**Radio-driven cargo carrier, four wheels**

**Who and why**
- We build in small batches for supply and rescue units. They must bring sacks and crates over broken ground where no driver should go.
- 100 a year. Build cost at most 25,000 euros each.

**Load**
- 200 kg, including standard 600 x 400 mm crates, slid in at no more than 600 mm above ground.
- A 100 kg crate may rest on the loading edge.

**Driving**
- 10 km/h; two hours at a mean draw of 2,100 W.
- Climbs 25 degrees loaded, in short spells.
- Turns round in a lane 2.3 m wide.
- Keeps all wheels down with one on a 200 mm rise.
- Ground clearance at least 200 mm.
- A dead, loaded machine can be pushed or towed.

**Size and mass**
- For transport: at most 1,800 x 1,300 x 1,500 mm.
- At most 350 kg empty.

**Must fit**
- Our stocked wheel: 6J x 14 rim, four bolts on 100 mm, offset 46, centre bore 56.5, tyre 630 x 205.
- The users' flat satellite terminal, 259 x 298 x 48 mm, with open sky above it.
- A day and thermal camera that sees over the load. Whatever carries both takes a 500 N push from any side.

**Environment and safety**
- Outdoors, -20 to 45 C; electrics sealed to IP65.
- No more than 60 V DC.
- Emergency stops that remove drive and apply the brakes without software.
- Body parts that move against each other leave room for a finger (ISO 13854, 25 mm).

The designer's answer:

**What the ground asks**

1. **Size for 600 kg.** The pieces add up to about 400 kg empty, so with 200 kg of load I use 5.9 kN.
   - An even share is 1.47 kN a wheel. For strength I let one wheel carry double, 2.94 kN, with 0.8 x 2.94 = 2.35 kN of side grip at the ground, 315 mm below the axle.
   - The climb needs 5.9 x (sin 25 + 0.1 cos 25) = 3.0 kN, or 238 N m a wheel. I estimate 285 N m at the lower wheels.
   - Turning on the spot at friction 0.8 needs about 265 N m a wheel plus 46 N m of rolling resistance. Uneven loading may raise that to 400 N m, still to be tested.

**Turning in the lane, and four wheels down**

2. **Steer by wheel speeds.** A body that folds 25 degrees in the middle needs a 160 mm gap there. With the longer wheelbase its radius is 567 / tan 12.5 = 2.6 m, too much for the lane. On the spot, the tyre corners sweep a circle of about 2.0 m. The price is high wheel torque.

3. **One free roll joint instead of springs.** A rigid body lifts a wheel on the 200 mm rise. Four sprung arms would follow it, but need four sets of pivots and jointed shafts, which the cost aim rules out. Two boxes, each with one axle, joined by a lengthwise pivot, need 11.8 degrees over the 976 mm track. I allow 15 each way. The hulls stand 26 mm apart.

**One drive per wheel**

4. **Four motors across the hull.** One motor per side would need a chain across the twisting joint. Instead each wheel has a 48 V motor of 4.8 N m, 9 at peak, and a 50:1 planetary gearbox.
   - Speed: 4,300 / 50 = 86 rpm, or 10.2 km/h.
   - Torque at 93 % efficiency: about 220 N m lasting, 415 N m peak.
   - Gearbox, motor, brake and encoder reach 310 mm inward, so opposite drives leave 100 mm between them.
   - Each 8 N m motor brake holds 400 N m at the wheel. The loaded slope asks 783 N m of all four.

5. **Keep wheel loads out of the gearbox.** The shaft runs in two 32008 taper roller bearings, centres 74 mm apart, in a tube outside the wall. The outer one sees a radial load of at most (742 + 299) N m / 0.074 m = 14 kN.
   - The 42CrMo4 shaft has splines at both ends. At its 28.8 mm neck the peak torque gives 88 MPa.
   - A 10 mm flange and six M12 bolts pass the load to tapped bars inside the wall. Stringers carry side thrust on to the crossmember and end frame.

**The joint between the boxes**

6. **A hollow spindle.** As a beam over the 1.0 m wheelbase, the machine bends the joint by at most 5.9 x 1.0 / 8 = 0.74 kN m. One axle pulling alone at peak torque gives 2 x 415 / 0.315 = 2.63 kN; half of that crosses the joint, 385 mm up, and adds 0.51.
   - Two 32016 bearings, centres 150 mm apart, take 1.25 / 0.15 = 8.3 kN each.
   - At its 72 mm waist, with a 55 mm bore, the spindle sees about 52 MPa.
   - The bore takes all leads between the halves. Limited roll needs no slip ring.
   - A silicone sleeve on the housing closes the 7 mm slit to the spindle's flange, where a finger would fit, to 1 mm. It is no wider than that flange, as the hot resistor lies 3 mm below.

7. **Soft stops far out.** With a wheel hanging, half the machine turns on the stops: 2.94 kN x 488 / 240 = 6.0 kN. Polyurethane buffers meet welded lugs 240 mm from the axis. A geared absolute encoder reads the roll.

**Closed bays under flat beds**

8. **Folded steel tubs.** Each bottom and its two walls are one 3 mm S355 blank. At 100 a year, laser and press brake need no tools of their own. An aluminium tub of 5 mm would save about 14 kg a half, together roughly half of the mass overrun, but loses strength at the welds around the wheel drives. I keep steel.

9. **Seal with metal contact.** Floors and end plates squeeze 3 mm foam to 2 mm. Steel spacers in the foam let the screws clamp metal.

10. **Floor at 545 mm.** Drives, packs and electrics lie below it. The 3 mm aluminium floor spans 327 mm over a steel frame. A 100 kg crate, 600 mm wide, gives 981 x 327 / 4 / 600 = 134 N mm per mm, or 89 MPa. Headboards keep loads off the joint.

11. **A drop gate at each end.** Open, its inner face is level with the floor. With 100 kg at the outer edge, each stay pulls 981 x 274 / 124 / 2 = 1.1 kN. The eyes are rated at 500 kg. A person may step on the middle of the edge: 981 x 0.636 / 4 = 156 N m between the stays. The folded rim alone would see 215 MPa, more than its sheet bears; a 25 x 25 x 3 mm tube riveted beside it brings that to 94 MPa.

12. **A tube cage over the front bed.** Two hoops of 40 x 40 x 1.5 mm tube carry camera and terminal. The terminal lies under a polycarbonate lid. If the front posts alone take the 500 N push lengthwise, each sees 131 N m, under 50 MPa. Pushed sideways, four posts share it: 125 N x 460 mm = 58 N m each. The cage bolts have their 5.5 mm heads inside; with their 17 mm ends there, a 600 mm crate turned across the bed would find only 599 mm.

**Energy, heat and stopping**

13. **Two 51.2 V, 50 Ah packs.** Two hours take 4.2 kWh. One pack holds 2.56 kWh, two hold 5.1. Heating foils allow charging after a cold night.

14. **Heat leaves through the skin.** Controllers sit on aluminium plates, bedded in paste on the tub bottoms. A fan moves the air in each closed bay.

15. **Stop by contacts.** Four buttons, before and behind the cage and on both sides, lie in two loops, which cut the contactor and brake relay. With buttons only behind the cage and on one side, people at the front or on the other side would reach none. A pull handle works all four brake releases by cable. A chopper and an outside resistor take braking current that full or cold packs refuse.

**How it is made**
- Hull plates: laser cut, MIG welded, tapped, then powder coated with threads and seats masked.
- Tubes: sawn, with holes drilled in a jig.
- Covers, floors and gates: laser-cut 5052 sheet, folded where needed.
- Shafts, hubs, spindle and housing: turned; splines hobbed or broached; bearing seats ground on shaft and spindle.
- Bearing tube: welded to its flange first, then its inner cup seat and gearbox register are finished in one set-up.
- Bought: wheels, motors, gearboxes, bearings, seals, packs, controllers, latches, hinges and connectors.

**How it goes together**
1. Weld and coat both halves. Bolt the roll unit to the rear one. Fit fans, junctions and radios.
2. Build the hub units on the bench and bolt them to the walls. Lower each gear motor into the hull and slide it onto its shaft.
3. Fit cooling plates and electronics, then bolt the front half to the spindle.
4. Lower in the packs, pull the leads and brake cables, close ends and floors, bolt in the headboards, and hang gates, latches and stays.
5. Bolt on the cage as one unit, then its lead guard, the antennas and the wheels.
6. For service, a wheel comes off with four bolts. Packs and main fuses lie under the rear floor: four headboard bolts and 20 floor screws.

**Check against the brief**

| Target | Verdict |
|---|---|
| 200 kg, 100 in each bed | Floor 89 MPa by calculation; whole machine to be tested |
| Crates 600 x 400 | Met lengthwise, with 684 mm between headboard and gate, and turned across the front bed: 610 mm between the heads of the cage bolts and the lead guard |
| Loading height 600 | Met: 545 |
| 100 kg crate on the edge | To be tested; a person's 100 kg at its middle give the rim 94 MPa by calculation |
| 10 km/h | 10.2 by ratio on the unloaded tyre; under load it must still roll at a radius of 309 of its 315 mm, to be measured |
| Two hours at 2,100 W | Met on energy: 4.2 of 5.1 kWh; cold and hot running to be tested |
| 25 degree climb | Met on torque: 285 of 415 N m; duration to be tested |
| Lane 2.3 m | Met on size: 2.0 m; torque to be tested, 400 of 415 N m |
| One wheel up 200 | Met: 253 mm at 15 degrees |
| Clearance 200 | Met: 228 under the stud heads |
| Push or tow when dead | To be tested; up the full slope the two eyes share 3.0 kN |
| Transport size | Met: 1,630 x 1,181 x 1,334, gates shut |
| 350 kg | **Missed: about 400 kg**. Question to the buyer: can you use it at 400 kg, or shall we draw and price a hull wholly of aluminium, thicker around the wheel drives, and seek the 50 kg in hull and drives? Aluminium tubs alone save 28 kg, and can't be welded to the steel bulkheads |
| Stocked wheel, satellite terminal | Met on size: four bolts on 100 mm and a 56.4 mm pilot in the 56.5 bore; the 48 mm terminal has 65 mm of height in its box, and only the 2 mm plastic lid above it. Reception through the lid to be tested |
| Camera over the load, 500 N push | View met for loads below the camera, up to 567 mm above the floor; the posts bear the push by calculation, their hold on the hull walls is to be tested |
| IP65, -20 to 45 C | To be tested |
| 60 V | Met in driving and charging, at up to 58 V; the peak in hard braking with full packs to be tested, as the chopper acts at 59 V. The resistor then takes 59 / 1.2 ohm = 49 A, so the controllers cap the braking current there, at the price of longer stops, and set the spring-applied brakes when the machine still gains speed: loaded down 25 degrees at 10 km/h, 5.9 kN x (sin 25 - 0.1 cos 25) x 2.8 m/s = 5.5 kW meets the resistor's 59 x 49 = 2.9 kW |
| Stops without software | Met by circuit; to be tested. People behind the machine can't surely reach a button: the rear hoop's lies 1.05 m in from the shut rear gate, across the load. One more at the rear end must join the same two loops |
| Finger gap | 26 mm between the hulls, and 1 mm at the sleeved roll joint, too narrow for a finger; **missed at the roll buffers and the hand-shut gates**, which close fully. The buffers need guards that follow the roll of 15 degrees each way, clear of the leads and of the resistor's air. The gates have outside handles, but must also shut 25 mm clear of the hull instead of 2; hinges, latches and longer buffers for that have to be worked out together |
| 25,000 euros | Not costed; the single joint, stocked wheels and tool-free sheet work serve it, but all parts and labour must be priced before release |

**Trade-offs I accept**
- Full or cold packs limit a loaded 15 degree descent to about 3 km/h: 5.9 kN x (sin 15 - 0.1 cos 15) x 0.83 m/s = 0.8 kW, the resistor's full rating. How long it bears that as mounted is to be tested.
- At full power on a hot day the controllers turn down. At the mean 2,100 W I estimate that the bays end a charge 12 K above the outside air, so at 57 C on a day of 45 C. Whether the controllers still allow that power for two hours must be tested before release.

To the buyer: the model that follows doesn't yet have the stop button at the rear end, the guards at the roll buffers and the finger gap at the gates. We won't release it without them. The mass awaits your answer.

design.py (build123d, millimetres) builds the pieces and their assembly, and ends with product, the parts list, where each made piece names the folder of its shop programs. Its other words: bodies: what moves as one, the first standing still; joins: how the copies of a body hold; joints: a tree, each at 0 in the pose drawn; stops: copies that meet at the end of a range; couples: gears, screws, belts and cables; rolls: how it runs on the floor; cables: drawn only; order: each copy with the way it comes from, and how far; show: about six seconds of the product at work; along: threaded on before the wire is fixed; slings: cloth or cord fast to two bodies; carries: the load of its use; yearly: how many are made in a year; spec: the ratings, loads, sizes and flows of such a product; drives: what moves each axis; tools: tool points with their payload; unit: two parts of one bought reducer or screw; tolerances: datums, sizes and fits that matter, by piece. Part 1 of 4:

FILE: design.py
"""Four-wheeled cargo carrier: two open beds on a free roll joint, four electric wheel drives, steered by wheel speeds."""

import math

from build123d import *


SIDES = (-1, 1)
CLEAR = {3: 3.4, 4: 4.5, 5: 5.5, 6: 6.6, 8: 9, 10: 11, 12: 13.5}  # ISO 273, medium

# ---- Hull. Each half is drawn in its own frame: x from the break outward, z from the ground. Half A is turned about z.
HULL_W, SHEET = 720, 3
WALL_OUT, WALL_IN = HULL_W / 2, HULL_W / 2 - SHEET
BOTTOM, FLOOR, TOP = 230, 545, 810
BILGE = BOTTOM + SHEET
BREAK, HULL_END = 13, 750  # the halves pass each other with the finger gap of ISO 13854
GASKET, GASKET_SHEET = 2, 3  # closed-cell foam, squeezed and free
SPACER = {6: (6.4, 11), 12: (13, 24)}  # lie in the gaskets, so that bolts of that size clamp metal
GASKET_HOLES = {size: outside - 0.5 for size, (_, outside) in SPACER.items()}
PLATE_X = HULL_END - SHEET
FRAME_X, FRAME_T = PLATE_X - GASKET, 6
DECK_T = 6
WALL_CORNER = 6
DECK_TOP = FLOOR - SHEET - GASKET
DECK = DECK_TOP - DECK_T
BULKHEAD_X, BULKHEAD_T = 40, 8
BAY_X = BULKHEAD_X + BULKHEAD_T
CROSS_X = 375  # crossmember
RIB_Y = 118
LEAD_WINDOW = (-105, 105, 425, 515, 20)  # in the crossmember, for the leads of the packs
DECK_X, DECK_RIM = 20, 25
DECK_WINDOWS = [(BAY_X, CROSS_X), (CROSS_X + 22, FRAME_X - DECK_RIM)]
FLOOR_ROWS = [33 + 140 * k for k in range(6)]
FLOOR_SCREWS = [(x, s * y) for rows, lanes in ((FLOOR_ROWS[:-1], [WALL_IN - 13]), (FLOOR_ROWS[:1], [69, 207]), (FLOOR_ROWS[-1:], [69, 207, 312])) for x in rows for y in lanes for s in SIDES]
FLOOR_SOCKETS = {name: (285 + 30 * k, -315) for k, name in enumerate(("terminal", "camera", "stop"))}
SOCKET_D, SOCKET_ENDS = 16, (-30, 26)  # M12 feed-throughs
TRUNK_GROMMET, HOOP_GROMMET, TUBE_GROMMET, LEAD_GROMMET = (50, 40), (25, 21), (20, 15), (16, 11)  # hole, bore: each passes the plugs of its leads
END_WINDOW = (614, 272, 500)  # width, sill, lintel
END_BOLTS = [(s * y, z) for y, z in ((78, 255), (232, 255), (325, 255), (325, 340), (78, 516), (175, 516)) for s in SIDES]
TOW_EYES = [(s * 325, 450) for s in SIDES]
PANEL_HOLE = 22.3  # 22 mm control hole to IEC 60947-5-1
RING, RING_FREE = 1.2, 1.5  # rubber ring under each fitting, squeezed and free
REAR_PANEL = {"release": (150, 470), "camera": (0, 470), "isolator": (-120, 420), "charge": (220, 440), "vent": (-220, 440)}
WALL_HOLES_A, WALL_HOLE = [(-720, 590), (-138, 783)], 11
STRIP_X, STRIP_H, STRIP_Z = (120, 740), 50, 785
STRIP_RIVETS = [160 + 76 * k for k in range(7)] + [725]
WALL_TAB, WALL_TAB_HOLE = (26, 40, 6), 15  # tapped M6 so far from the wall
TAB_Y, TAB_CLEAR = WALL_IN - WALL_TAB_HOLE, 9  # wide holes take up the scatter of welding
HEAD_X, HEAD_T, HEAD_RIM, HEAD_Z, HEAD_BOLT_Z = 60, 2, 25, (FLOOR + 5, TOP), (610, 750)  # a headboard keeps each load off the roll joint
LASHING_X, LASHING_Z = (115, 650), 630  # four staples in each bed
DUCT_X, DUCT_DEPTH, DUCT_Z, DUCT_BOLT_Z = (-367, -263), 58, (FLOOR + 2, 850), (620, 720)  # channel over the floor sockets

# ---- Gates
HINGE_X, HINGE_Z, HINGE_Y = 756, 536, 290
HINGE_L, LEAF, KNUCKLE, HINGE_PIN, LEAF_HOLE, LEAF_PITCH = 70, 32, 12, 6, 20, 40
GATE_RIM, GATE_SWING = 30, 90
STIFFENER, STIFFENER_AT, STIFFENER_RIVETS = (30, 20, 2, 700), 55, [130 * k - 325 for k in range(6)]  # tube beside the hinges: the open gate carries 100 kg
RIM_TUBE, RIM_TUBE_AT, RIM_RIVETS = (25, 25, 3, 600), 254, [114 * k - 285 for k in range(6)]  # tube in the outer rim, between the eyes: a person may step on its middle
HANDLE, HANDLE_AT = (120, 48, 14), 150  # outside handle: pitch of its screws, height, bar
GATE_BUFFER, GATE_SQUEEZE = (20, 10), 1.5  # each latch draws the gate into a buffer with 270 N
GATE_STOP_X = PLATE_X + GATE_SQUEEZE - GATE_BUFFER[1]
STAY_WALL, STAY_GATE = (715, 686), (318, 770)  # the eyes lie in the plane of the pull
STAY_D, EYE_WIRE, EYE_R, EYE_H, EYE_PLATE = 6, 8, 18, 14, (56, 20, 2)  # cord; wire, middle radius and straight leg of an eye; its plate
STAY_LOOP, EYE_SHANK = (EYE_WIRE + STAY_D) / 2, 17
STAY_KNOT = (STAY_WALL[0] + EYE_R, WALL_IN - EYE_H, STAY_WALL[1])
OPEN_EYE = (HINGE_X + STAY_GATE[1] - HINGE_Z, STAY_GATE[0], HINGE_Z + HINGE_X - PLATE_X + EYE_H)
STAY_L = math.dist(STAY_KNOT, OPEN_EYE) - EYE_R  # tied so that the open gate lies level
LATCH_Z, CATCH_X = 730, 753
LATCH_REACH, LATCH_TAIL, LATCH_W, LATCH_WIRE = 122, 103, 48, 5
LATCH_PIVOT, BAIL_PIVOT, LATCH_HOLES, HOOK_H = 15, (-13, 14), (-19, -76), 22  # the bail lies past centre
LATCH_X = CATCH_X - LATCH_REACH
SAFETY_PIVOT, SAFETY_W, SAFETY_SWING = (-LATCH_TAIL - 7, 9), 12, 20  # sprung catch over the lever's tail
CATCH_HOLES = [(15, s * 13) for s in SIDES]
RIVET_D, RIVET_HOLE = 4.8, 5

# ---- Side rails of A and antenna posts of B
RAIL_W, RAIL_H = 80, 60
TUBE_WALL = 1.5
RAIL_TOP, RAIL_X, COLUMN_X, COLUMN_FOOT, CAP_T = 755, -457, -BREAK - RAIL_H / 2, 452, 10
RAIL_Y, RAIL_L = WALL_OUT + RAIL_W / 2, COLUMN_X - RAIL_H / 2 - RAIL_X
GUARD_L, GUARD_T, GUARD_Z, GUARD_NOTCH = 162, 2, (740, 872), (130, 24, 30)
TUBE = 40
POST_X, POST_Y, POST_Z, STANDOFF_Z = BREAK + TUBE / 2, 430, (400, 920), (430, 720)
STANDOFF_L = POST_Y - TUBE / 2 - WALL_OUT
BASE_D, BASE_H, BASE_SPIGOT, BASE_DEPTH, BASE_BORE, BASE_SCREW, BASE_THREAD = 45, 45, TUBE - 2 * TUBE_WALL - 0.4, 30, 10.2, 15, 18
ANTENNA_D, ANTENNA_L = 22, 112
JACK_STUD, JACK_COLLAR, TNC = 14, 3, (11, 0.9, 10)  # TNC thread 7/16-28: diameter, pitch, length
COAX_X, COAX_Z = 27, STANDOFF_Z[0]  # where the leads of a post pass the wall
AERIAL_SOCKET, AERIAL_ENDS, STOP_GLAND, SIDE_LANE = (338, 500), (-23, 20), (330, 465), (338, 485)  # in the bulkhead and the crossmember of B
STOP_POST_Z, STOP_SIDE_Z, STOP_BEAM_Y, STOP_BOX, STOP_PLATE_W = 820, 1000, -180, (56, 50), 34  # stop buttons outside the far antenna post and the near cage post, before the front hoop and behind the rear one
POST_HOLES = [(COAX_Z, TUBE_GROMMET[0]), (POST_Z[1] - BASE_SCREW, CLEAR[5])]

# ---- Cage, equipment box and camera
HOOP_X, CAGE_FOOT, CAGE_TOP, KNEE = (-685, -390), 750, 1260, 60
CAGE_Y, BEAM_Z = WALL_IN - TUBE / 2, CAGE_TOP - TUBE / 2
BEAM_Y, KNEE_Z, MITRE = CAGE_Y - KNEE, BEAM_Z - KNEE, 22.5
POST_L, KNEE_L, TIE_L = KNEE_Z - CAGE_FOOT, KNEE * math.sqrt(2), HOOP_X[1] - HOOP_X[0] - TUBE
TIE_X, TIE_Y, LOW_TIE_Z = HOOP_X[0] + TUBE / 2, 265, 870
FOOT_L, FOOT_H, FOOT_BOLT_X, WING_X, WING_BOSS, WING_L = 200, 60, -581, -535, (16, 8), 10
CAGE_BOLT_Z = CAGE_FOOT + FOOT_H / 2
SLEEVE_D, SLEEVE_BORE, SLEEVE_HOLE = {6: 12, 10: 16}, {6: 7, 10: 11}, {6: 12.1, 10: 16}  # welded in where a bolt of that size crosses a tube
CAGE_BOLTS = (HOOP_X[0], FOOT_BOLT_X, HOOP_X[1])
WALL_NOTCHES = [(-PLATE_X, HOOP_X[0] - TUBE / 2), (TIE_X + FOOT_L, HOOP_X[1] - TUBE / 2)]
BOX_L, BOX_W, BOX_H, BOX_T = TIE_L + 2 * TUBE, 340, 67, 2
BOX_X, BOX_Y = sum(HOOP_X) / 2, BOX_W / 2 - TIE_Y - TUBE / 2
BOX_BOLTS = [(x, y) for x in HOOP_X for y in (-240, 30)]
LID_WASHER = (6.4, 18, 1.6)  # ISO 7093
BOX_VENTS, BOX_VENT_PITCH, BOX_VENT_D = 8, 35, 12
BOX_STOP = (-615, 30, 70)  # x, depth, height
CAMERA_X, CAMERA_W, CAMERA_H, CAMERA_LEAN = (-690, -465), 90, 104, 18
CAMERA_BOLTS, CAMERA_PLUG_Z, CAMERA_SPACER = (-630, -530), -56, 4
BEAM_HOLES = [(BEAM_Y + y, SLEEVE_HOLE[6]) for x, y in BOX_BOLTS if x == HOOP_X[0]]
TIE_HOLES = [(x - TIE_X, SLEEVE_HOLE[6]) for x in CAMERA_BOLTS]
HOOP_ENTRY_Z, HOOP_EXIT_Y, HOOP_PLUG = 830, 110, (15, 40)  # between these holes no sleeve crosses the rear hoop, so the M12 plugs pass
TERMINAL = (259, 298, 38)  # flat satellite terminal
TERMINAL_FEET, TERMINAL_RISE, TERMINAL_PLUG = [(x, y) for x in (-100, 100) for y in (-60, 60)], 10, (100, 20)

# ---- Wheels. In a drive's frame z runs outward from the hull wall, and y is up.
AXLE_X, TYRE_R, TYRE_W, LUGS, LUG_H = 500, 315, 205, 18, 18
WHEEL_FACE, RIM_OFFSET, BEAD_R = 174, 46, 177.8  # rim 6J x 14, ET 46
WHEEL_PCD, WHEEL_PILOT, WHEEL_TURN = 100, 56.5, 10  # car wheel face 4 x 100
RIM_VENTS, RIM_VENT_D, RIM_VENT_AT = 14, 28, (135, 31)

# ---- Wheel drives
RATIO, FLANGE = 50, (206, 140, 10)
FLANGE_BOLTS = [(x, y) for x in (-85, 85) for y in (-48, 0, 48)]
NUT_BAR, DRIVE_WINDOW = (28, 2 * (TYRE_R - BILGE - SHEET), 12), 118
STRINGER_W, STRINGER_T, SILL_W = 48, 4, 30
GEARBOX_SQUARE, GEARBOX_PCD, GEARBOX_L, REGISTER, REGISTER_H = 115, 130, 112, 80, 5  # frame 115
MOTOR_SQUARE, MOTOR_L, MOTOR_PILOT, MOTOR_SHAFT, BRAKE_L, ENCODER_L = 110, 133, 95, 19, 43, 22  # frame 110
MOTOR_SOCKETS, MOTOR_SOCKET_TOP = (-48, -80), 95
ARM_Z, ARM_L, ARM_EYE, ARM_SWING, RELEASE_TRAVEL = -28, 100, 10, 8, 28  # hand release of a brake, and the pull that works two of them
HUB_BEARING = (40, 68, 19, 14.5)  # ISO 355 32008: bore, outside, width, cup
CUP_BACKS, HUB_PRESS = (36, 91), 0.05
SEAL_LAND, SEAL_BORE, SEAL_W = 50, 72, 8
HOUSING_D, HOUSING_END, HOUSING_WAIST, HOUSING_MOUTH, HOUSING_NECK = 85, 122, 62, 70, 80.4
LAND_Z, HUB_Z = CUP_BACKS[1] + HUB_BEARING[2], 124
RING_NUT_Z = CUP_BACKS[0] - HUB_BEARING[2]
SHAFT_Z, SHAFT_THREAD_Z, HUB_SEAT_Z, TIP_D = (-48, 202), (-2, 19), 138, 24
TIP_Z = WHEEL_FACE - 1
SPLINE_MODULE, SPLINE_ANGLE, RUN_OUTS = 1, 20, (14, 11)  # JIS D 2001, centred on the flanks, which bear under 50 MPa at the peak torque
# size, teeth, play, from, to. The stub's play lets the gearbox sit on its register alone.
STUB_SPLINE, HUB_SPLINE = (32, 30, 0.1, SHAFT_Z[0], SHAFT_THREAD_Z[0] - RUN_OUTS[0]), (38, 36, 0.04, HUB_SEAT_Z + RUN_OUTS[1], TIP_Z)
SLOT_ROOT, SHOULDER_ROOT, NECK_ROOT = 0.5, 0.8, 1.5
HUB_NUT, HUB_NUT_PCD = (58, 22), 49  # its face is flush with the mouth of the bearing tube
CASTLE_NUT, SPLIT_PIN = (9, 15, 34, 5.5), 5  # DIN 937: hexagon, height, crown, slot
HUB_WASHER, CAP_PRESS = (25, 47, 10), 0.2
HUB_D, HUB_FLANGE_D, HUB_FLANGE_T, PILOT_H, CAP_D, CAP_H = 62, 130, 14, 12, 50, 30
SPLIT_PIN_Z = WHEEL_FACE + HUB_WASHER[2] + sum(CASTLE_NUT[:2]) / 2

# ---- Roll joint. In its frame z runs from the break into half B, and y is up.
ROLL_Z, ROLL = 385, 15
ROLL_BEARING = (80, 125, 29, 22)  # ISO 355 32016
ROLL_SPAN, ROLL_PRESS, CABLE_BORE = 150, 0.08, 55
SPINDLE_FLANGE, SPINDLE_FLANGE_T, SPINDLE_PCD, SPINDLE_PILOT, SPINDLE_LAND = 160, 18, 130, 90, 100
SPINDLE_WAIST, SPINDLE_THREAD_Z, SPINDLE_NOSE, SPINDLE_END = (72, 38, 142), (177, 196), 76, 199
ROLL_NUT, ROLL_LOCK, ROLL_LOCK_SLOT = (105, 15), (95, 112, 1.75, 10), (11, 34, 189, 4)  # KM16, MB16 and its slot
ROLL_D, ROLL_ENDS, ROLL_WAIST, ROLL_FLANGE, ROLL_FLANGE_T, ROLL_PCD, NIPPLE_Z = 150, (-15, 175), 116, 220, 20, 190, 90
JOINT_SLEEVE = (-21, 33)  # start and length; keeps fingers out of the slit between the housing and the spindle's flange
MODULE, RING_TEETH, PINION_TEETH, GEAR_W, BACKLASH = 1.5, 72, 18, 8, 0.1
GEAR_Z, GEAR_PCD, PINION_HUB, ENCODER_SHAFT, ENCODER_PCD = SPINDLE_END - 2, 66, 16, 6, 26
PINION_Y = MODULE * (RING_TEETH + PINION_TEETH) / 2
GEAR_SCREW_DEPTH, PILLAR_DEPTH = 12, 10
PILLAR_L, PILLARS = 40, [(s * 40, 56) for s in SIDES]
BRACKET_Z = ROLL_ENDS[1] + PILLAR_L
LUG, LUG_Y, LUG_RISE, BUFFER = (66, 60, 10), 240, 55, (50, 30)  # the lugs on the open side clear deck frame and tub while the other side's buffer gives
GUSSET, GUSSET_T, GUSSET_Y = 55, 4, 22

# ---- Packs and electrics
PACK, PACK_X, PACK_Y = (275, 195, 250), (BAY_X + CROSS_X) / 2, 226
PACK_SOCKETS, PACK_SOCKET_Y, PACK_SOCKET = {"plus": 112, "minus": 67, "data": 22}, 65, (22, 22, 20)
TRAY_T, TRAY_H, TRAY_PLAY, PAD_T, PAD_SHEET, CLAMP_W, CLAMP_T, TAB = 1.5, 24, 5, 8, 12, 40, 6, (22, 40, 8)
PACK_Z = BILGE + TRAY_T
CLAMP_Z, CLAMP_SCREW_X = PACK_Z + PACK[2] + PAD_T, (CROSS_X - BAY_X) / 2 - 13
COOLER, COOLER_X = (145, 610, 6), 645
MOUNT_RAIL, MOUNT_PITCH, SHELF_RAIL_X = (140, 20, 8), 120, 130
COOLER_STUDS, STUD = [(a * 60, b * 157) for a in SIDES for b in SIDES], (6, 20, 18, 2)  # weld screws through the bottom: thread, length, head
FAN, FAN_BORE, FAN_HUB, FAN_AT = (120, 120, 25), 116, 42, (-PACK_Y, 348)
FAN_SCREWS = [(a * 52.5, b * 52.5) for a in SIDES for b in SIDES]
RESISTOR, RESISTOR_Z, RESISTOR_EAR, RESISTOR_BOLT_Y = (335, 60, 25), 272, 2, 180  # in the open air between the bulkheads
RESISTOR_GLANDS, RESISTOR_LEAD = [(145, 350), (160, 385)], 17  # its leads rise so far from the bulkhead
CUTOUT_GLAND, CUTOUT_Y = (145, 420), 120  # where the lead of the resistor's thermal switch passes the bulkhead, and where it leaves the resistor
UNIT_L, UNIT_FOOT, UNIT_HOLE, PLUG_H = 100, 5, 58, 10
CONTROLLER_Y, CONTACTOR_Y, CONVERTER_Y, FUSE_Y, RELAY_Y, SWITCH_AT = 235, 68, -95, 127, -44, (410, 150)
ISOLATOR_SHAFT, ISOLATOR_SCREW_Z = (12, 26), 29  # diameter and tip of the shaft; seat of the M3 screw that holds the handle
ISOLATOR_TERMINALS = [(s * 18, -35, -25) for s in SIDES]
PANEL_DEPTH = {"release": 60, "camera": 35, "charge": 30}
RADIO_Y, RADIO_Z, JUNCTION_Z, NUT_STRIP = 235, 470, 268, (2 * UNIT_HOLE + 16, 16, 6)
SHELF, SHELF_AT, MOUNT_H = (290, 150, 6), (-210, 233), 20
SHELF_MOUNTS = [(a * SHELF_RAIL_X, b * MOUNT_PITCH / 2) for a in SIDES for b in SIDES]
SHELF_Z = BILGE + MOUNT_RAIL[2] + MOUNT_H
COMPUTER_X, BOARD_X = 50, -70
BOARD, BOARD_RISE = (80, 70, 1.6), 10
BOARD_HOLES = [(x, y) for x in (-35, 35) for y in (-30, 30)]
BOARD_PLUGS = {"harness": (-30, -8), "stop": (-30, 15)}
# boxed units: width, height, rows of screws, plugs on top (x, y, diameter)
UNITS = {
    "Motor controller": (130, 45, (-50, 50), {"CAN": (-42, 0, 10), "sensors": (-27, 0, 12), "minus": (-10, 0, 16), "plus": (10, 0, 16), "phases": (36, 0, 22)}),
    "Distribution block": (56, 40, (0,), {"feed": (38, -19, 16), "trunk plus": (38, 0, 16), "trunk minus": (-38, 0, 16), "brakes": (24, -20, 8),
                                          **{(name, s): (x, s * y, d) for name, x, y, d in (("plus", 10, 14, 14), ("minus", -10, 14, 14), ("pack", -38, 18, 16), ("small", -24, 9, 9)) for s in SIDES}}),
    "Contactor": (70, 52, (0,), {"in": (36, 10, 18), "tap": (36, -18, 10), "out": (-36, 10, 18), "coils": (-36, -18, 12)}),
    "Fuse": (36, 36, (0,), {"out": (36, -8, 15), "charge": (36, 10, 9), **{("in", s): (-36, s * 8, 14) for s in SIDES}}),
    "Converter": (70, 32, (0,), {"plus": (36, 0, 10), "minus": (-24, -15, 10), "12 V": (-38, 15, 12), "trunk": (0, 15, 12)}),
    "Brake relay": (28, 36, (0,), {"supply": (-10, 0, 9), "harness": (-36, 0, 12)}),
    "Brake chopper": (70, 40, (0,), {"plus": (36, 10, 14), "minus": (-24, -4, 14), "CAN": (-38, -20, 12), **{("resistor", k): (-38, 8 + 16 * k, 10) for k in range(2)}}),
    "Network switch": (50, 28, (0,), {name: (18 * (k - 2), -14, 12) for k, name in enumerate(("supply", "trunk", "camera", -1, 1))}),
    "Computer": (130, 45, (-50, 50), {"harness": (-35, -45, 16), "camera": (-35, 10, 14), "terminal": (-35, 45, 14), "network": (0, -45, 14)}),
    "Radio": (65, 28, (0,), {s: (s * 30, 0, 12) for s in SIDES}),
    "Signal junction": (50, 25, (0,), {(column, row): (14 * column, 12 * row, 12) for column in range(-3, 4) for row in SIDES}),
}

X, Y, Z = Vector(1, 0, 0), Vector(0, 1, 0), Vector(0, 0, 1)
UP = (Align.CENTER, Align.CENTER, Align.MIN)
DOWN = (Align.CENTER, Align.CENTER, Align.MAX)
# cable ways in tubes: the wall's side, place, diameter
STOP_POST_WAYS = [(X, STOP_POST_Z - POST_Z[0], TUBE_GROMMET[0])]
LEAD_POST_WAYS = [(-Y, HOOP_ENTRY_Z - CAGE_FOOT, HOOP_GROMMET[0])]
SIDE_POST_WAYS = [(X, STOP_SIDE_Z - CAGE_FOOT, TUBE_GROMMET[0])]
BEAM_WAYS = [(side, BEAM_Y + STOP_BEAM_Y, TUBE_GROMMET[0]) for side in (-Y, Y)]
REAR_BEAM_WAYS = [(-X, BEAM_Y + HOOP_EXIT_Y, HOOP_GROMMET[0])]


def at(x, y, z, up=Z, along=None):
    """A place whose z axis points along up, and whose x axis along along."""
    return Location(Plane((x, y, z), x_dir=along or (Y if abs(up.X) > 0.9 else X), z_dir=up))


def circle_of(diameter, count, start=0):
    turns = [math.radians(start + 360 * k / count) for k in range(count)]
    return [(diameter / 2 * math.cos(a), diameter / 2 * math.sin(a)) for a in turns]


def both(y, z):
    return [(s * y, z) for s in SIDES]


def span(x0, x1, y0, y1, radius=0):
    """A rectangle between its edges."""
    with BuildSketch() as sketch:
        with Locations(((x0 + x1) / 2, (y0 + y1) / 2)):
            Rectangle(x1 - x0, y1 - y0)
        if radius:
            fillet(sketch.vertices(), radius)
    return sketch.sketch


def dots(points, diameter):
    with BuildSketch() as sketch:
        with Locations(*points):
            Circle(diameter / 2)
    return sketch.sketch


def turned(profile):
    """A body of revolution about z from its corners (diameter, z)."""
    with BuildPart() as part:
        with BuildSketch(Plane.XZ):
            Polygon(*[(d / 2, z) for d, z in profile], align=None)
        revolve(axis=Axis.Z)
    return part.part


def flange(length, height, t):
    """A wall folded up on a radius of one thickness. The bend starts on the x axis, and the wall stands toward +y."""
    with BuildPart() as wall:
        with BuildSketch(Plane.YZ):
            with Locations((0, 2 * t)):
                Circle(2 * t)
                Circle(t, mode=Mode.SUBTRACT)
            add(span(0, 2 * t, 0, 2 * t), mode=Mode.INTERSECT)
            add(span(t, 2 * t, 2 * t, height))
        extrude(amount=length / 2, both=True)
    return wall.part


def pan(length, width, height, t):
    """An open tray with four folded walls and relieved corners."""
    with BuildPart() as part:
        Box(length - 4 * t, width - 4 * t, t, align=UP)
        for turn, (along, across) in enumerate(2 * [(length, width), (width, length)]):
            with Locations(Rot(0, 0, 90 * turn) * Pos(0, across / 2 - 2 * t)):
                add(flange(along - 4 * t, height, t))
    return part.part


def channel(length, width, height, t):
    """A web along x with two folded walls."""
    with BuildPart() as part:
        Box(length, width - 4 * t, t, align=UP)
        for turn in (0, 180):
            with Locations(Rot(0, 0, turn) * Pos(0, width / 2 - 2 * t)):
                add(flange(length, height, t))
    return part.part


def tube(w, h, wall, length, start=0, end=0):
    """Rectangular tube along z, with its mitres."""
    with BuildPart() as part:
        with BuildSketch(Plane.XY.offset(-w)):
            RectangleRounded(w, h, 2 * wall)
            RectangleRounded(w - 2 * wall, h - 2 * wall, wall, mode=Mode.SUBTRACT)
        extrude(amount=length + 2 * w)
        for z, mitre, keep in ((0, start, Keep.TOP), (length, end, Keep.BOTTOM)):
            split(bisect_by=Plane((0, 0, z), z_dir=(-math.tan(math.radians(mitre)), 0, 1)), keep=keep)
    return part.part


# ======== Hull


def tub(way, holes, notches=()):
    """Bottom and both side walls of a half, folded from one blank. holes: (points, diameter) through both walls."""
    length, middle = FRAME_X - BREAK, way * (FRAME_X + BREAK) / 2
    with BuildPart() as part:
        with Locations((middle, 0, BOTTOM)):
            Box(length, HULL_W - 4 * SHEET, SHEET, align=UP)
        with Locations(*[(way * COOLER_X + x, y, BILGE) for x, y in COOLER_STUDS]):
            Hole((STUD[0] + 0.2) / 2, SHEET)
        for turn in (0, 180):
            with Locations(Pos(middle, 0, BOTTOM) * Rot(0, 0, turn) * Pos(0, WALL_OUT - 2 * SHEET)):
                add(flange(length, TOP - BOTTOM, SHEET))
        with BuildSketch(Plane.XZ):
            with Locations((way * AXLE_X, TYRE_R)):
                RectangleRounded(DRIVE_WINDOW, DRIVE_WINDOW, 8)
            add(dots([(way * AXLE_X + x, TYRE_R + z) for x, z in FLANGE_BOLTS], CLEAR[12]))
            add(dots([(way * (LATCH_X + x), LATCH_Z) for x in LATCH_HOLES], RIVET_HOLE))
            add(dots([(way * STAY_WALL[0], STAY_WALL[1])], WALL_HOLE))
            for points, diameter in holes:
                add(dots(points, diameter))
            for x0, x1 in notches:
                add(span(x0, x1, CAGE_FOOT, TOP))
        extrude(amount=HULL_W, both=True, mode=Mode.SUBTRACT)
        upper = part.edges().filter_by(Axis.Y).filter_by_position(Axis.Z, CAGE_FOOT - 1, TOP + 1)
        fillet([edge for edge in upper if edge.center().Z > TOP - 1 or abs(edge.center().X) > FRAME_X - 1], WALL_CORNER)
    return part.part


def make_tub_a():
    return tub(-1, [([(x, CAGE_BOLT_Z) for x in CAGE_BOLTS], CLEAR[10]), (WALL_HOLES_A, WALL_HOLE)], WALL_NOTCHES)


def make_tub_b():
    return tub(1, [([(x, STRIP_Z) for x in STRIP_RIVETS], RIVET_HOLE), ([(COAX_X, COAX_Z)], LEAD_GROMMET[0])])


def hull_section():
    """The inside of a tub up to the deck frame. The lower corners clear the bends."""
    with BuildSketch() as sketch:
        add(span(-WALL_IN, WALL_IN, BILGE, DECK))
        chamfer(sketch.vertices().group_by(Axis.Y)[0], 4)
    return sketch.sketch


def bulkhead(pilot, pcd, holes):
    with BuildPart() as part:
        with BuildSketch(Plane.YZ.offset(BULKHEAD_X)):
            add(hull_section())
            with Locations((0, ROLL_Z)):
                Circle(pilot / 2 + 0.2, mode=Mode.SUBTRACT)
                add(dots(circle_of(pcd, 8, 22.5), CLEAR[12]), mode=Mode.SUBTRACT)
            for points, diameter in holes:
                add(dots(points, diameter), mode=Mode.SUBTRACT)
        extrude(amount=BULKHEAD_T)
    return part.part


def make_bulkhead_a():
    return bulkhead(SPINDLE_PILOT, SPINDLE_PCD, [(RESISTOR_GLANDS + [CUTOUT_GLAND], 12), (both(RESISTOR_BOLT_Y, RESISTOR_Z), 6)])


def make_bulkhead_b():
    return bulkhead(ROLL_D, ROLL_PCD, [(both(*AERIAL_SOCKET) + [STOP_GLAND], 12)])


def make_crossmember():
    with BuildPart() as part:
        with BuildSketch(Plane.YZ.offset(CROSS_X)):
            add(hull_section())
            add(span(*LEAD_WINDOW), mode=Mode.SUBTRACT)
            add(dots([(0, ROLL_Z)], TRUNK_GROMMET[0]), mode=Mode.SUBTRACT)
            for s in SIDES:
                add(span(s * 73 - 32, s * 73 + 32, 300, 408, 20), mode=Mode.SUBTRACT)
            add(span(PACK_Y - 95, PACK_Y + 85, 262, 428, 20), mode=Mode.SUBTRACT)  # the fan's air returns here
            with Locations(FAN_AT):
                Circle(FAN_BORE / 2, mode=Mode.SUBTRACT)
                add(dots(FAN_SCREWS, 4), mode=Mode.SUBTRACT)
            add(dots(both(*SIDE_LANE), LEAD_GROMMET[0]), mode=Mode.SUBTRACT)
            units = [(0, JUNCTION_Z)] + [(s * RADIO_Y, RADIO_Z) for s in SIDES]
            add(dots([(y + s * UNIT_HOLE, z) for y, z in units for s in SIDES], CLEAR[5]), mode=Mode.SUBTRACT)
        extrude(amount=SHEET)
    return part.part


def make_rib():
    """Takes the roll joint's bending moment from the bulkhead to the crossmember."""
    with BuildPart() as part:
        with BuildSketch(Plane.XZ):
            Polygon((BAY_X, BILGE), (CROSS_X, BILGE), (CROSS_X, 400), (100, 520), (BAY_X, 520), align=None)
            add(dots([(160, 364)], 170), mode=Mode.SUBTRACT)
            add(dots([(308, 320)], 90), mode=Mode.SUBTRACT)
        extrude(amount=SHEET / 2, both=True)
    return part.part


def hinge_screws():
    return [(s * HINGE_Y + k * LEAF_PITCH / 2, HINGE_Z - LEAF_HOLE) for s in SIDES for k in SIDES]


def end_window():
    width, sill, lintel = END_WINDOW
    return span(-width / 2, width / 2, sill, lintel, 15)


def make_end_frame():
    with BuildPart() as part:
        with BuildSketch(Plane.YZ.offset(FRAME_X - FRAME_T)):
            add(hull_section())
            add(end_window(), mode=Mode.SUBTRACT)
            for points, diameter in ((END_BOLTS + hinge_screws(), 6), (TOW_EYES, CLEAR[12])):
                add(dots(points, diameter), mode=Mode.SUBTRACT)
        extrude(amount=FRAME_T)
    return part.part


def end_cover(x, thickness, openings=None, holes=CLEAR):
    with BuildPart() as part:
        with BuildSketch(Plane.YZ.offset(x)) as outline:
            add(span(-WALL_OUT, WALL_OUT, BOTTOM, HINGE_Z - 1))
            fillet(outline.vertices().group_by(Axis.Y)[0], 2 * SHEET)
            for points, size in ((END_BOLTS + hinge_screws(), 6), (TOW_EYES, 12)):
                add(dots(points, holes[size]), mode=Mode.SUBTRACT)
            if openings:
                add(openings, mode=Mode.SUBTRACT)
        extrude(amount=thickness)
    return part.part


def make_end_gasket():
    return end_cover(FRAME_X + (GASKET - GASKET_SHEET) / 2, GASKET_SHEET, end_window(), GASKET_HOLES)


def make_front_plate():
    return end_cover(PLATE_X, SHEET)


def make_rear_plate():
    return end_cover(PLATE_X, SHEET, dots(REAR_PANEL.values(), PANEL_HOLE))


def deck(z, thickness, edge, screw):
    with BuildPart() as part:
        with BuildSketch(Plane.XY.offset(z)):
            add(span(DECK_X, FRAME_X, -edge, edge, 3))
            for x0, x1 in DECK_WINDOWS:
                add(span(x0, x1, DECK_RIM - WALL_IN, WALL_IN - DECK_RIM, 4), mode=Mode.SUBTRACT)
            add(dots(FLOOR_SCREWS, screw), mode=Mode.SUBTRACT)
        extrude(amount=thickness)
    return part.part


def make_deck_frame():
    return deck(DECK, DECK_T, WALL_IN, 6)


def make_floor_gasket():
    return deck(DECK_TOP + (GASKET - GASKET_SHEET) / 2, GASKET_SHEET, WALL_IN - 4, GASKET_HOLES[6])


def floor(sockets=()):
    with BuildPart() as part:
        with BuildSketch(Plane.XY.offset(FLOOR - SHEET)):
            add(span(DECK_X, FRAME_X - 1, 3 - WALL_IN, WALL_IN - 3, 5))
            add(dots(FLOOR_SCREWS, CLEAR[6]), mode=Mode.SUBTRACT)
            if sockets:
                add(dots(sockets, SOCKET_D + 0.3), mode=Mode.SUBTRACT)
        extrude(amount=SHEET)
    return part.part


def make_floor_a():
    return floor(FLOOR_SOCKETS.values())


def make_floor_b():
    return floor()


def plate(length, width, thickness, holes=(), radius=3):
    """A flat piece about the z axis. holes: (points, diameter)."""
    with BuildPart() as part:
        with BuildSketch():
            add(span(-length / 2, length / 2, -width / 2, width / 2, radius))
            for points, diameter in holes:
                add(dots(points, diameter), mode=Mode.SUBTRACT)
        extrude(amount=thickness)
    return part.part


def make_nut_bar():
    return plate(*NUT_BAR, [([(0, y) for x, y in FLANGE_BOLTS if x > 0], 12)], 3)


def make_sill_strip():
    """Lies under a wheel's nut bars, beside the bend, and passes their side thrust to the bottom."""
    return plate(FLANGE[0], SILL_W, SHEET)


def make_nut_strip():
    """Behind the crossmember, for the screws of a radio or junction box."""
    return plate(*NUT_STRIP, [([(s * UNIT_HOLE, 0) for s in SIDES], 5)])


def make_stringer():
    """Lies on the nut bars, and takes a wheel's side thrust from the wall to the crossmember and the end frame."""
    start, end = CROSS_X + SHEET, FRAME_X - FRAME_T
    with BuildPart() as part:
        with BuildSketch():
            Polygon((start, 0), (end, 0), (end, 36), (end - 90, STRINGER_W), (start + 30, STRINGER_W), (start, 36), align=None)
        extrude(amount=STRINGER_T)
    return part.part


def make_stop_lug():
    return plate(*LUG, [([(BULKHEAD_X - LUG[0] / 2, 0)], 10)], 0)


def make_lug_gusset():
    with BuildPart() as part:
        with BuildSketch(Plane.XZ):
            Polygon((0, 8), (8, 0), (GUSSET, 0), (GUSSET, 6), (6, GUSSET), (0, GUSSET), align=None)
        extrude(amount=GUSSET_T / 2, both=True)
    return part.part


def make_wall_tab():
    """Stands on a side wall, which lies toward +x from its hole."""
    length, width, thickness = WALL_TAB
    with BuildPart() as part:
        with BuildSketch() as outline:
            add(span(WALL_TAB_HOLE - length, WALL_TAB_HOLE, -width / 2, width / 2))
            fillet(outline.vertices().group_by(Axis.X)[0], 15)
            Circle(6 / 2, mode=Mode.SUBTRACT)
        extrude(amount=thickness)
    return part.part


def make_headboard():
    """Lies on the face that the load meets."""
    with BuildPart() as part:
        add(channel(2 * (WALL_IN - 3), HEAD_Z[1] - HEAD_Z[0], HEAD_RIM, HEAD_T))
        extrude(dots([p for z in HEAD_BOLT_Z for p in both(TAB_Y, z - sum(HEAD_Z) / 2)], TAB_CLEAR), HEAD_T, mode=Mode.SUBTRACT)
    return part.part


def make_lead_guard():
    """Keeps the load off the floor sockets and their leads, up to where these enter the hoop."""
    with BuildPart() as part:
        add(channel(DUCT_Z[1] - DUCT_Z[0], DUCT_X[1] - DUCT_X[0], DUCT_DEPTH - 3, HEAD_T))
        with BuildSketch(Plane.XZ):
            add(dots([(z - sum(DUCT_Z) / 2, DUCT_DEPTH - WALL_TAB_HOLE) for z in DUCT_BOLT_Z], TAB_CLEAR))
        extrude(amount=DUCT_X[1] - DUCT_X[0], both=True, mode=Mode.SUBTRACT)
        with BuildSketch(Plane.XZ):  # the leads' way into the post
            add(span(TOP - sum(DUCT_Z) / 2, DUCT_Z[1], DUCT_DEPTH - TUBE, 2 * DUCT_DEPTH, 5))
        extrude(amount=DUCT_X[1] - DUCT_X[0], mode=Mode.SUBTRACT)
    return part.part


def make_top_strip():
    with BuildPart() as part:
        with BuildSketch(Plane.XZ):
            add(span(*STRIP_X, TOP - STRIP_H, TOP, 5))
            add(dots([(x, STRIP_Z) for x in STRIP_RIVETS], RIVET_HOLE), mode=Mode.SUBTRACT)
        extrude(amount=SHEET / 2, both=True)
    return part.part


def make_gate():
    """Lies on its inner face, with y up from the hinge line."""
    low, high = 1, TOP - HINGE_Z - 2 * SHEET
    half = WALL_OUT - 2 * SHEET
    with BuildPart() as part:
        extrude(span(-half, half, low, high), SHEET)
        with Locations((0, high)):
            add(flange(2 * half, GATE_RIM, SHEET))
        for s in SIDES:
            with Locations(Pos(s * half, (low + high) / 2) * Rot(0, 0, -90 * s)):
                add(flange(high - low, GATE_RIM, SHEET))
        with BuildSketch():
            add(dots([(y, LEAF_HOLE) for y, _ in hinge_screws()] + [(y, STIFFENER_AT) for y in STIFFENER_RIVETS] + [(y, RIM_TUBE_AT) for y in RIM_RIVETS], RIVET_HOLE))
            add(dots(both(HANDLE[0] / 2, HANDLE_AT), CLEAR[6]))
            add(dots([p for s in SIDES for p in both(STAY_GATE[0], STAY_GATE[1] + s * EYE_R - HINGE_Z)], CLEAR[8]))
        extrude(amount=SHEET, mode=Mode.SUBTRACT)
        with BuildSketch(Plane.YZ):
            add(dots([(LATCH_Z - HINGE_Z + y, CATCH_X - PLATE_X + x) for x, y in CATCH_HOLES], RIVET_HOLE))
        extrude(amount=HULL_W, both=True, mode=Mode.SUBTRACT)
    return part.part


def gate_tube(size, rivets):
    _, depth, wall, length = size
    with BuildPart() as part:
        add(tube(*size))
        with Locations(*[at(0, -depth / 2, length / 2 + y, -Y) for y in rivets]):
            Hole(RIVET_HOLE / 2, 2 * wall)
    return part.part


def make_gate_stiffener():
    return gate_tube(STIFFENER, STIFFENER_RIVETS)


def make_rim_tube():
    return gate_tube(RIM_TUBE, RIM_RIVETS)


# ======== Side rails and antenna posts


def make_side_rail():
    return tube(RAIL_W, RAIL_H, TUBE_WALL, RAIL_L)


def make_side_column():
    return tube(RAIL_W, RAIL_H, TUBE_WALL, RAIL_TOP - COLUMN_FOOT)


def make_column_cap():
    return plate(RAIL_H, RAIL_W, CAP_T, [([(0, 0)], 10)], 2 * TUBE_WALL)


def make_guard_plate():
    place, width, height = GUARD_NOTCH
    with BuildPart() as part:
        with BuildSketch(Plane.XZ):
            add(span(0, GUARD_L, *GUARD_Z, 4))
            with Locations((place, GUARD_Z[0])):
                SlotOverall(2 * height, width, rotation=90, mode=Mode.SUBTRACT)
        extrude(amount=GUARD_T / 2, both=True)
    return part.part


def make_antenna_post():
    with BuildPart() as part:
        add(tube(TUBE, TUBE, TUBE_WALL, POST_Z[1] - POST_Z[0]))
        for z, diameter in POST_HOLES:
            with Locations(at(-TUBE / 2, 0, z - POST_Z[0], -X)):
                Hole(diameter / 2, 2 * TUBE_WALL)
    return part.part


def pierced(piece, *holes):
    """A square tube with cable ways in single walls. holes: (the wall's side, z, diameter)."""
    with BuildPart() as part:
        add(piece)
        for side, z, diameter in holes:
            with Locations(at(*(side * TUBE / 2 + z * Z), side)):
                Hole(diameter / 2, 2 * TUBE_WALL)
    return part.part


def make_stop_post():
    """The far antenna post, which also carries a stop button"""
    return pierced(make_antenna_post(), *STOP_POST_WAYS)


def make_stop_plate():
    return plate(NUT_STRIP[0], STOP_PLATE_W, NUT_STRIP[2], [(both(UNIT_HOLE, 0), 5), ([(0, 0)], TUBE_GROMMET[0] + 3)])


def make_post_standoff():
    return tube(TUBE, TUBE, TUBE_WALL, STANDOFF_L)


def antenna_base_profile():
    return [(BASE_SPIGOT - 2, -BASE_DEPTH), (BASE_SPIGOT, 1 - BASE_DEPTH), (BASE_SPIGOT, 0), (BASE_D, 0)], [(BASE_D, BASE_H - 3), (BASE_D - 6, BASE_H)]


def make_antenna_base():
    spigot, head = antenna_base_profile()
    with BuildPart() as part:
        add(turned([(BASE_BORE, -BASE_DEPTH), *spigot, *head, (BASE_BORE, BASE_H)]))
        with Locations((0, 0, BASE_H)):
            Hole(12 / 2, BASE_THREAD)
        with Locations(at(0, 0, -BASE_SCREW, -X)):
            Cylinder(5 / 2, BASE_D, align=UP, mode=Mode.SUBTRACT)
    return part.part


# ======== Cage and equipment box


def cage_tube(length, start=0, end=0, through=(), h=TUBE):
    """through: (z, diameter) of holes along x."""
    with BuildPart() as part:
        add(tube(TUBE, h, TUBE_WALL, length, start, end))
        for z, diameter in through:
            with Locations(at(0, 0, z, X)):
                Cylinder(diameter / 2, 2 * TUBE, mode=Mode.SUBTRACT)
    return part.part


def make_cage_post():
    return cage_tube(POST_L, 0, MITRE, [(CAGE_BOLT_Z - CAGE_FOOT, SLEEVE_HOLE[10])])


def make_lead_post():
    """The far post of the rear hoop, which the leads enter."""
    return pierced(make_cage_post(), *LEAD_POST_WAYS)


def make_side_post():
    """The near post of the rear hoop, which carries a stop button."""
    return pierced(make_cage_post(), *SIDE_POST_WAYS)


def make_cage_knee():
    return cage_tube(KNEE_L, -MITRE, MITRE)


def make_front_beam():
    return pierced(cage_tube(2 * BEAM_Y, -MITRE, MITRE, BEAM_HOLES), *BEAM_WAYS)


def make_rear_beam():
    return pierced(make_front_beam(), *REAR_BEAM_WAYS)


def make_cage_tie():
    return cage_tube(TIE_L)


def make_centre_tie():
    return cage_tube(TIE_L, through=TIE_HOLES)


def make_cage_foot():
    """Braces the front hoop against the wall. Its wing screw holds the eye of a cargo strap"""
    with BuildPart() as part:
        add(tube(FOOT_H, TUBE, TUBE_WALL, FOOT_L))
        with Locations(at(0, 0, FOOT_BOLT_X - TIE_X, Y)):
            Cylinder(SLEEVE_HOLE[10] / 2, 2 * TUBE, mode=Mode.SUBTRACT)
        with Locations(at(FOOT_H / 2, 0, WING_X - TIE_X, X)):
            Hole(CLEAR[8] / 2, 2 * TUBE_WALL)
    return part.part


def sleeve(bolt):
    """Keeps the bolt from crushing the tube."""
    with BuildPart() as part:
        Cylinder(SLEEVE_D[bolt] / 2, TUBE, align=UP)
        Hole(SLEEVE_BORE[bolt] / 2)
    return part.part


def make_post_sleeve():
    return sleeve(10)


def make_beam_sleeve():
    return sleeve(6)


def make_box_stop():
    return cage_tube(BOX_STOP[2], h=BOX_STOP[1])


def box_bolts():
    return [(x - BOX_X, y - BOX_Y) for x, y in BOX_BOLTS]


def make_equipment_box():
    with BuildPart() as part:
        add(pan(BOX_L, BOX_W, BOX_H, BOX_T))
        with BuildSketch():
            add(dots(box_bolts() + [(x - BOX_X, -BOX_Y) for x in CAMERA_BOLTS], CLEAR[6]))
            add(dots(TERMINAL_FEET, CLEAR[5]))
            add(dots([TERMINAL_PLUG], HOOP_PLUG[0] + 5))
        extrude(amount=BOX_T, mode=Mode.SUBTRACT)
        with BuildSketch(Plane.YZ.offset(-BOX_L / 2)):  # vents in the front wall
            with Locations((0, 17)):
                with GridLocations(BOX_VENT_PITCH, 0, BOX_VENTS, 1):
                    Circle(BOX_VENT_D / 2)
            with Locations((0, 38)):
                SlotOverall((BOX_VENTS - 1) * BOX_VENT_PITCH + BOX_VENT_D, 5)
        extrude(amount=BOX_T, mode=Mode.SUBTRACT)
    return part.part


def make_box_lid():
    """Plastic, so that the terminal sees the sky."""
    return plate(BOX_L, BOX_W, BOX_T, [(box_bolts(), 8)], 4)


def make_camera_spacer():
    """Keeps the camera under the heads of the box's bolts."""
    with BuildPart() as part:
        with BuildSketch():
            add(span(HOOP_X[0] + TUBE / 2, CAMERA_X[1] - 4, -TUBE / 2, TUBE / 2, 4))
            add(dots([(x, 0) for x in CAMERA_BOLTS], CLEAR[6]), mode=Mode.SUBTRACT)
        extrude(amount=CAMERA_SPACER)
    return part.part


# ======== Wheel drives


def gearbox_screws():
    return circle_of(GEARBOX_PCD, 4, 45)


def make_drive_flange():
    return plate(*FLANGE, [([(0, 0)], REGISTER + 0.6), (FLANGE_BOLTS, CLEAR[12]), (gearbox_screws(), CLEAR[8])], 15)


def bearing_tube_profile():
    """Outside and inside, each from the gearbox end."""
    cup, (inner, outer), spigot = HUB_BEARING[1] - HUB_PRESS, CUP_BACKS, REGISTER - 0.04
    outside = [(spigot - 2, -REGISTER_H), (spigot, 1 - REGISTER_H), (spigot, 0), (HOUSING_NECK, 0), (HOUSING_NECK, FLANGE[2]),
               (HOUSING_D, FLANGE[2]), (HOUSING_D, HOUSING_END - 1), (HOUSING_D - 2, HOUSING_END)]
    inside = [(HOUSING_MOUTH + 2, -REGISTER_H), (HOUSING_MOUTH, 1 - REGISTER_H), (HOUSING_MOUTH, inner - 17), (cup, inner - 16), (cup, inner), (HOUSING_WAIST, inner),
              (HOUSING_WAIST, outer), (cup, outer), (cup, HOUSING_END - 11), (cup + 2, HOUSING_END - 9), (SEAL_BORE, HOUSING_END - 9), (SEAL_BORE, HOUSING_END - 1), (SEAL_BORE + 1, HOUSING_END)]
    return outside, inside


def make_bearing_tube():
    outside, inside = bearing_tube_profile()
    return turned(outside + inside[::-1])


def spline_sizes(size, teeth, *_):
    """Tip and root diameter of the shaft, and its profile shift in modules."""
    return size - 0.2 * SPLINE_MODULE, size - 2.9 * SPLINE_MODULE, (size / SPLINE_MODULE - teeth - 0.4) / 2  # a gear hob cuts the root a quarter module deeper than the standard asks


def spline_outline(spline, bore=False):
    """The section of a splined shaft, or of the bore that takes it; the first tooth is on the x axis."""
    (size, teeth, play, *_), (tip, root, shift) = spline, spline_sizes(*spline)
    if bore:
        tip, root, play = size, size - 2 * SPLINE_MODULE, 0
    pitch, pressure = SPLINE_MODULE * teeth, math.radians(SPLINE_ANGLE)
    involute = lambda d: math.tan(a := math.acos(pitch * math.cos(pressure) / d)) - a
    half = lambda d: (SPLINE_MODULE * (math.pi / 2 + 2 * shift * math.tan(pressure)) - play) / pitch + involute(pitch) - involute(d)
    flank = [root, (root + tip) / 2, tip]
    tooth = [*[(d, -half(d)) for d in flank], (tip, 0), *[(d, half(d)) for d in flank[::-1]], (root, math.pi / teeth)]
    points = [(d / 2 * math.cos(a + 2 * math.pi * k / teeth), d / 2 * math.sin(a + 2 * math.pi * k / teeth)) for k in range(teeth) for d, a in tooth]
    with BuildSketch() as sketch:
        with BuildLine():
            for k in range(0, len(points), 2):
                ThreePointArc(points[k - 2], points[k - 1], points[k])
        make_face()
    return sketch.sketch


def wheel_shaft_necks():
    """The hob's run-out behind each spline, from the teeth to the shoulder."""
    necks = []
    for spline, start, shoulder in ((STUB_SPLINE, STUB_SPLINE[4], SHAFT_THREAD_Z[0]), (HUB_SPLINE, HUB_SPLINE[3], HUB_SEAT_Z)):
        tip, root, _ = spline_sizes(*spline)
        neck = round(root - 0.3, 1)
        necks.append([(tip, start - math.copysign(2, shoulder - start)), (neck, start), (neck, shoulder)])
    return necks


def wheel_shaft_profile():
    """From the gearbox end: stub, ring nut thread M40 x 1.5, bearing seats, seal land, hub seat, hub spline, thread M24 x 1.5."""
    (start, end), seat, (inner, outer) = SHAFT_Z, HUB_BEARING[0], wheel_shaft_necks()
    hub, stub, nose = seat - 0.02, inner[0][0], outer[0][0]
    return {
        "stub": [(stub - 2, start), (stub, start + 1)], "inner neck": inner, "thread": [(seat - 2, SHAFT_THREAD_Z[0]), (seat, SHAFT_THREAD_Z[0] + 1)],
        "land": [(seat, LAND_Z), (SEAL_LAND - 2, LAND_Z), (SEAL_LAND, LAND_Z + 2), (SEAL_LAND, HUB_Z)],
        "hub seat": [(hub, HUB_Z), (hub, HUB_SEAT_Z - 0.5), (hub - 1, HUB_SEAT_Z)], "outer neck": outer[::-1],
        "tip": [(nose, TIP_Z - 1), (nose - 2, TIP_Z), (TIP_D, TIP_Z), (TIP_D, end - 1), (TIP_D - 2, end)],
    }


def slot(width, length, z, depth, diameter):
    with BuildPart() as part:
        with BuildSketch(Plane((diameter / 2 - depth, 0, z), x_dir=Z, z_dir=X)):
            SlotOverall(length, width)
        extrude(amount=depth + 1)
        fillet(part.faces().sort_by(Axis.X)[0].edges(), SLOT_ROOT)
    return part.part


def make_wheel_shaft():
    with BuildPart() as part:
        add(turned([(0, SHAFT_Z[0]), *[corner for corners in wheel_shaft_profile().values() for corner in corners], (0, SHAFT_Z[1])]))
        for shoulders, radius in (((LAND_Z, HUB_Z, TIP_Z), SHOULDER_ROOT), ((SHAFT_THREAD_Z[0], HUB_SEAT_Z), NECK_ROOT)):
            circles = part.edges().filter_by(GeomType.CIRCLE)
            fillet([circles.filter_by_position(Axis.Z, z - 0.1, z + 0.1).sort_by(SortBy.RADIUS)[0] for z in shoulders], radius)
        for spline in (STUB_SPLINE, HUB_SPLINE):
            size, _, _, start, end = spline
            with BuildSketch(Plane.XY.offset(start)):
                Circle(size / 2 + 1)
                add(spline_outline(spline), mode=Mode.SUBTRACT)
            extrude(amount=end - start, mode=Mode.SUBTRACT)
        with Locations(at(0, 0, SPLIT_PIN_Z, X)):
            Cylinder(SPLIT_PIN / 2, 2 * TIP_D, mode=Mode.SUBTRACT)
    return part.part


def make_hub_washer():
    """Thick, since it bridges the hub's bore; it also lifts the nut out of the cap's seat for the spanner."""
    bore, outside, thickness = HUB_WASHER
    with BuildPart() as part:
        Cylinder(outside / 2, thickness, align=UP)
        Hole(bore / 2)
    return part.part


def wheel_hub_profile():
    bore, pilot, back, nose = HUB_BEARING[0], WHEEL_PILOT - 0.1, WHEEL_FACE - HUB_FLANGE_T, WHEEL_FACE + PILOT_H
    minor = HUB_SPLINE[0] - 2 * SPLINE_MODULE
    outside = [(HUB_D - 2, HUB_Z), (HUB_D, HUB_Z + 1), (HUB_D, back - 4), (HUB_D + 8, back), (HUB_FLANGE_D - 2, back), (HUB_FLANGE_D, back + 1),
               (HUB_FLANGE_D, WHEEL_FACE - 1), (HUB_FLANGE_D - 2, WHEEL_FACE), (pilot, WHEEL_FACE), (pilot, nose - 1), (pilot - 2, nose)]
    inside = [(bore + 2, HUB_Z), (bore, HUB_Z + 1), (bore, HUB_SEAT_Z + 6), (minor, HUB_SEAT_Z + 8), (minor, WHEEL_FACE), (CAP_D, WHEEL_FACE), (CAP_D, nose - 0.5), (CAP_D + 1, nose)]
    return outside, inside

def make_wheel_hub():
    outside, inside = wheel_hub_profile()
    with BuildPart() as part:
        add(turned(outside + inside[::-1]))
        with BuildSketch(Plane.XY.offset(HUB_Z)):
            add(spline_outline(HUB_SPLINE, bore=True))
            add(dots(circle_of(WHEEL_PCD, 4), 12))
        extrude(amount=WHEEL_FACE - HUB_Z, mode=Mode.SUBTRACT)
    return part.part


# ======== Roll joint


def roll_spindle_profile():
    seat, (waist, z0, z1), pilot = ROLL_BEARING[0], SPINDLE_WAIST, SPINDLE_PILOT
    start, back, face = 1 - BAY_X, -BULKHEAD_X, SPINDLE_FLANGE_T - BULKHEAD_X
    outside = [(pilot - 2, start), (pilot, start + 1), (pilot, back), (SPINDLE_FLANGE - 2, back), (SPINDLE_FLANGE, back + 1), (SPINDLE_FLANGE, face - 1), (SPINDLE_FLANGE - 2, face),
               (SPINDLE_LAND + 6, face), (SPINDLE_LAND, face + 3), (SPINDLE_LAND, -2), (SPINDLE_LAND - 2, 0), (seat, 0), (seat, z0 - 6), (waist, z0), (waist, z1), (seat, z1 + 6),
               (seat, SPINDLE_THREAD_Z[1] - 1.5), (seat - 3, SPINDLE_THREAD_Z[1]), (SPINDLE_NOSE - 0.05, SPINDLE_THREAD_Z[1]), (SPINDLE_NOSE - 0.05, SPINDLE_END - 0.5), (SPINDLE_NOSE - 1, SPINDLE_END)]
    inside = [(CABLE_BORE + 4, start), (CABLE_BORE, start + 2), (CABLE_BORE, SPINDLE_END - 1), (CABLE_BORE + 2, SPINDLE_END)]
    return outside, inside


def make_roll_spindle():
    outside, inside = roll_spindle_profile()
    with BuildPart() as part:
        add(turned(outside + inside[::-1]))
        with Locations(*[(x, y, SPINDLE_FLANGE_T - BULKHEAD_X) for x, y in circle_of(SPINDLE_PCD, 8, 22.5)]):
            Hole(12 / 2, SPINDLE_FLANGE_T)
        with Locations(*[(x, y, SPINDLE_END) for x, y in circle_of(GEAR_PCD, 4, 45)]):
            Hole(4 / 2, GEAR_SCREW_DEPTH)
        add(slot(*ROLL_LOCK_SLOT, ROLL_BEARING[0]), mode=Mode.SUBTRACT)
    return part.part


def roll_housing_profile():
    (start, end), cup, face = ROLL_ENDS, ROLL_BEARING[1] - ROLL_PRESS, BULKHEAD_X - ROLL_FLANGE_T
    outside = [(ROLL_D - 2, start), (ROLL_D, start + 1), (ROLL_D, face - 4), (ROLL_D + 8, face), (ROLL_FLANGE - 2, face), (ROLL_FLANGE, face + 1),
               (ROLL_FLANGE, BULKHEAD_X - 1), (ROLL_FLANGE - 2, BULKHEAD_X), (ROLL_D, BULKHEAD_X), (ROLL_D, end - 1), (ROLL_D - 2, end)]
    inside = [(cup + 1, start), (cup, start + 1), (cup, ROLL_BEARING[2]), (ROLL_WAIST, ROLL_BEARING[2]), (ROLL_WAIST, ROLL_SPAN), (cup, ROLL_SPAN), (cup, end - 1), (cup + 1, end)]
    return outside, inside


def make_roll_housing():
    outside, inside = roll_housing_profile()
    with BuildPart() as part:
        add(turned(outside + inside[::-1]))
        with Locations(*[(x, y, BULKHEAD_X) for x, y in circle_of(ROLL_PCD, 8, 22.5)]):
            Hole(12 / 2, ROLL_FLANGE_T)
        with Locations(*[(x, y, ROLL_ENDS[1]) for x, y in PILLARS]):
            Hole(5 / 2, PILLAR_DEPTH)
        with Locations(at(0, ROLL_D / 2, NIPPLE_Z, Y)):
            Hole(6 / 2, 25)
    return part.part


def gear_outline(teeth):
    """Involute teeth of 20 degrees, the first on the x axis."""
    pitch, pressure = MODULE * teeth / 2, math.radians(20)
    base, root, tip = pitch * math.cos(pressure), pitch - 1.25 * MODULE, pitch + MODULE
    involute = lambda r: math.tan(a := math.acos(min(base / r, 1))) - a
    half = lambda r: (math.pi * MODULE / 2 - BACKLASH) / (2 * pitch) + involute(pitch) - involute(r)
    radii = [max(base, root) + (tip - max(base, root)) * k / 4 for k in range(5)]
    flank = lambda s, r: (r * math.cos(half(r)), s * r * math.sin(half(r)))
    with BuildSketch() as tooth:
        with BuildLine():
            for s in SIDES:
                Spline(*[flank(s, r) for r in radii])
            Polyline(flank(-1, radii[0]), flank(-1, root - 1), flank(1, root - 1), flank(1, radii[0]))
            ThreePointArc(flank(-1, tip), (tip, 0), flank(1, tip))
        make_face()
    with BuildSketch() as gear:
        Circle(root)
        with PolarLocations(0, teeth):
            add(tooth.sketch)
    return gear.sketch


def make_ring_gear():
    with BuildPart() as part:
        extrude(gear_outline(RING_TEETH), GEAR_W)
        Cylinder(SPINDLE_NOSE / 2, SPINDLE_END - GEAR_Z, align=UP, mode=Mode.SUBTRACT)
        Hole(CABLE_BORE / 2)
        with Locations(*circle_of(GEAR_PCD, 4, 45)):
            Hole(CLEAR[4] / 2)
    return part.part


def make_encoder_pinion():
    with BuildPart() as part:
        extrude(gear_outline(PINION_TEETH), GEAR_W)
        Cylinder(PINION_HUB / 2, 2 * GEAR_W, align=UP)
        Hole(ENCODER_SHAFT / 2)
        with Locations(at(0, 0, 1.5 * GEAR_W, X)):
            Cylinder(4 / 2, PINION_HUB, align=UP, mode=Mode.SUBTRACT)
    return part.part


def make_encoder_bracket():
    """The slots set the backlash."""
    with BuildPart() as part:
        with BuildSketch():
            add(span(-50, 50, PINION_Y - 23, PINION_Y + 23, 8))
            with Locations(*PILLARS):
                SlotOverall(CLEAR[5] + 1.5, CLEAR[5], rotation=90, mode=Mode.SUBTRACT)
            with Locations((0, PINION_Y)):
                Circle(12 / 2, mode=Mode.SUBTRACT)
                add(dots(circle_of(ENCODER_PCD, 3, 90), CLEAR[3]), mode=Mode.SUBTRACT)
        extrude(amount=SHEET)
    return part.part
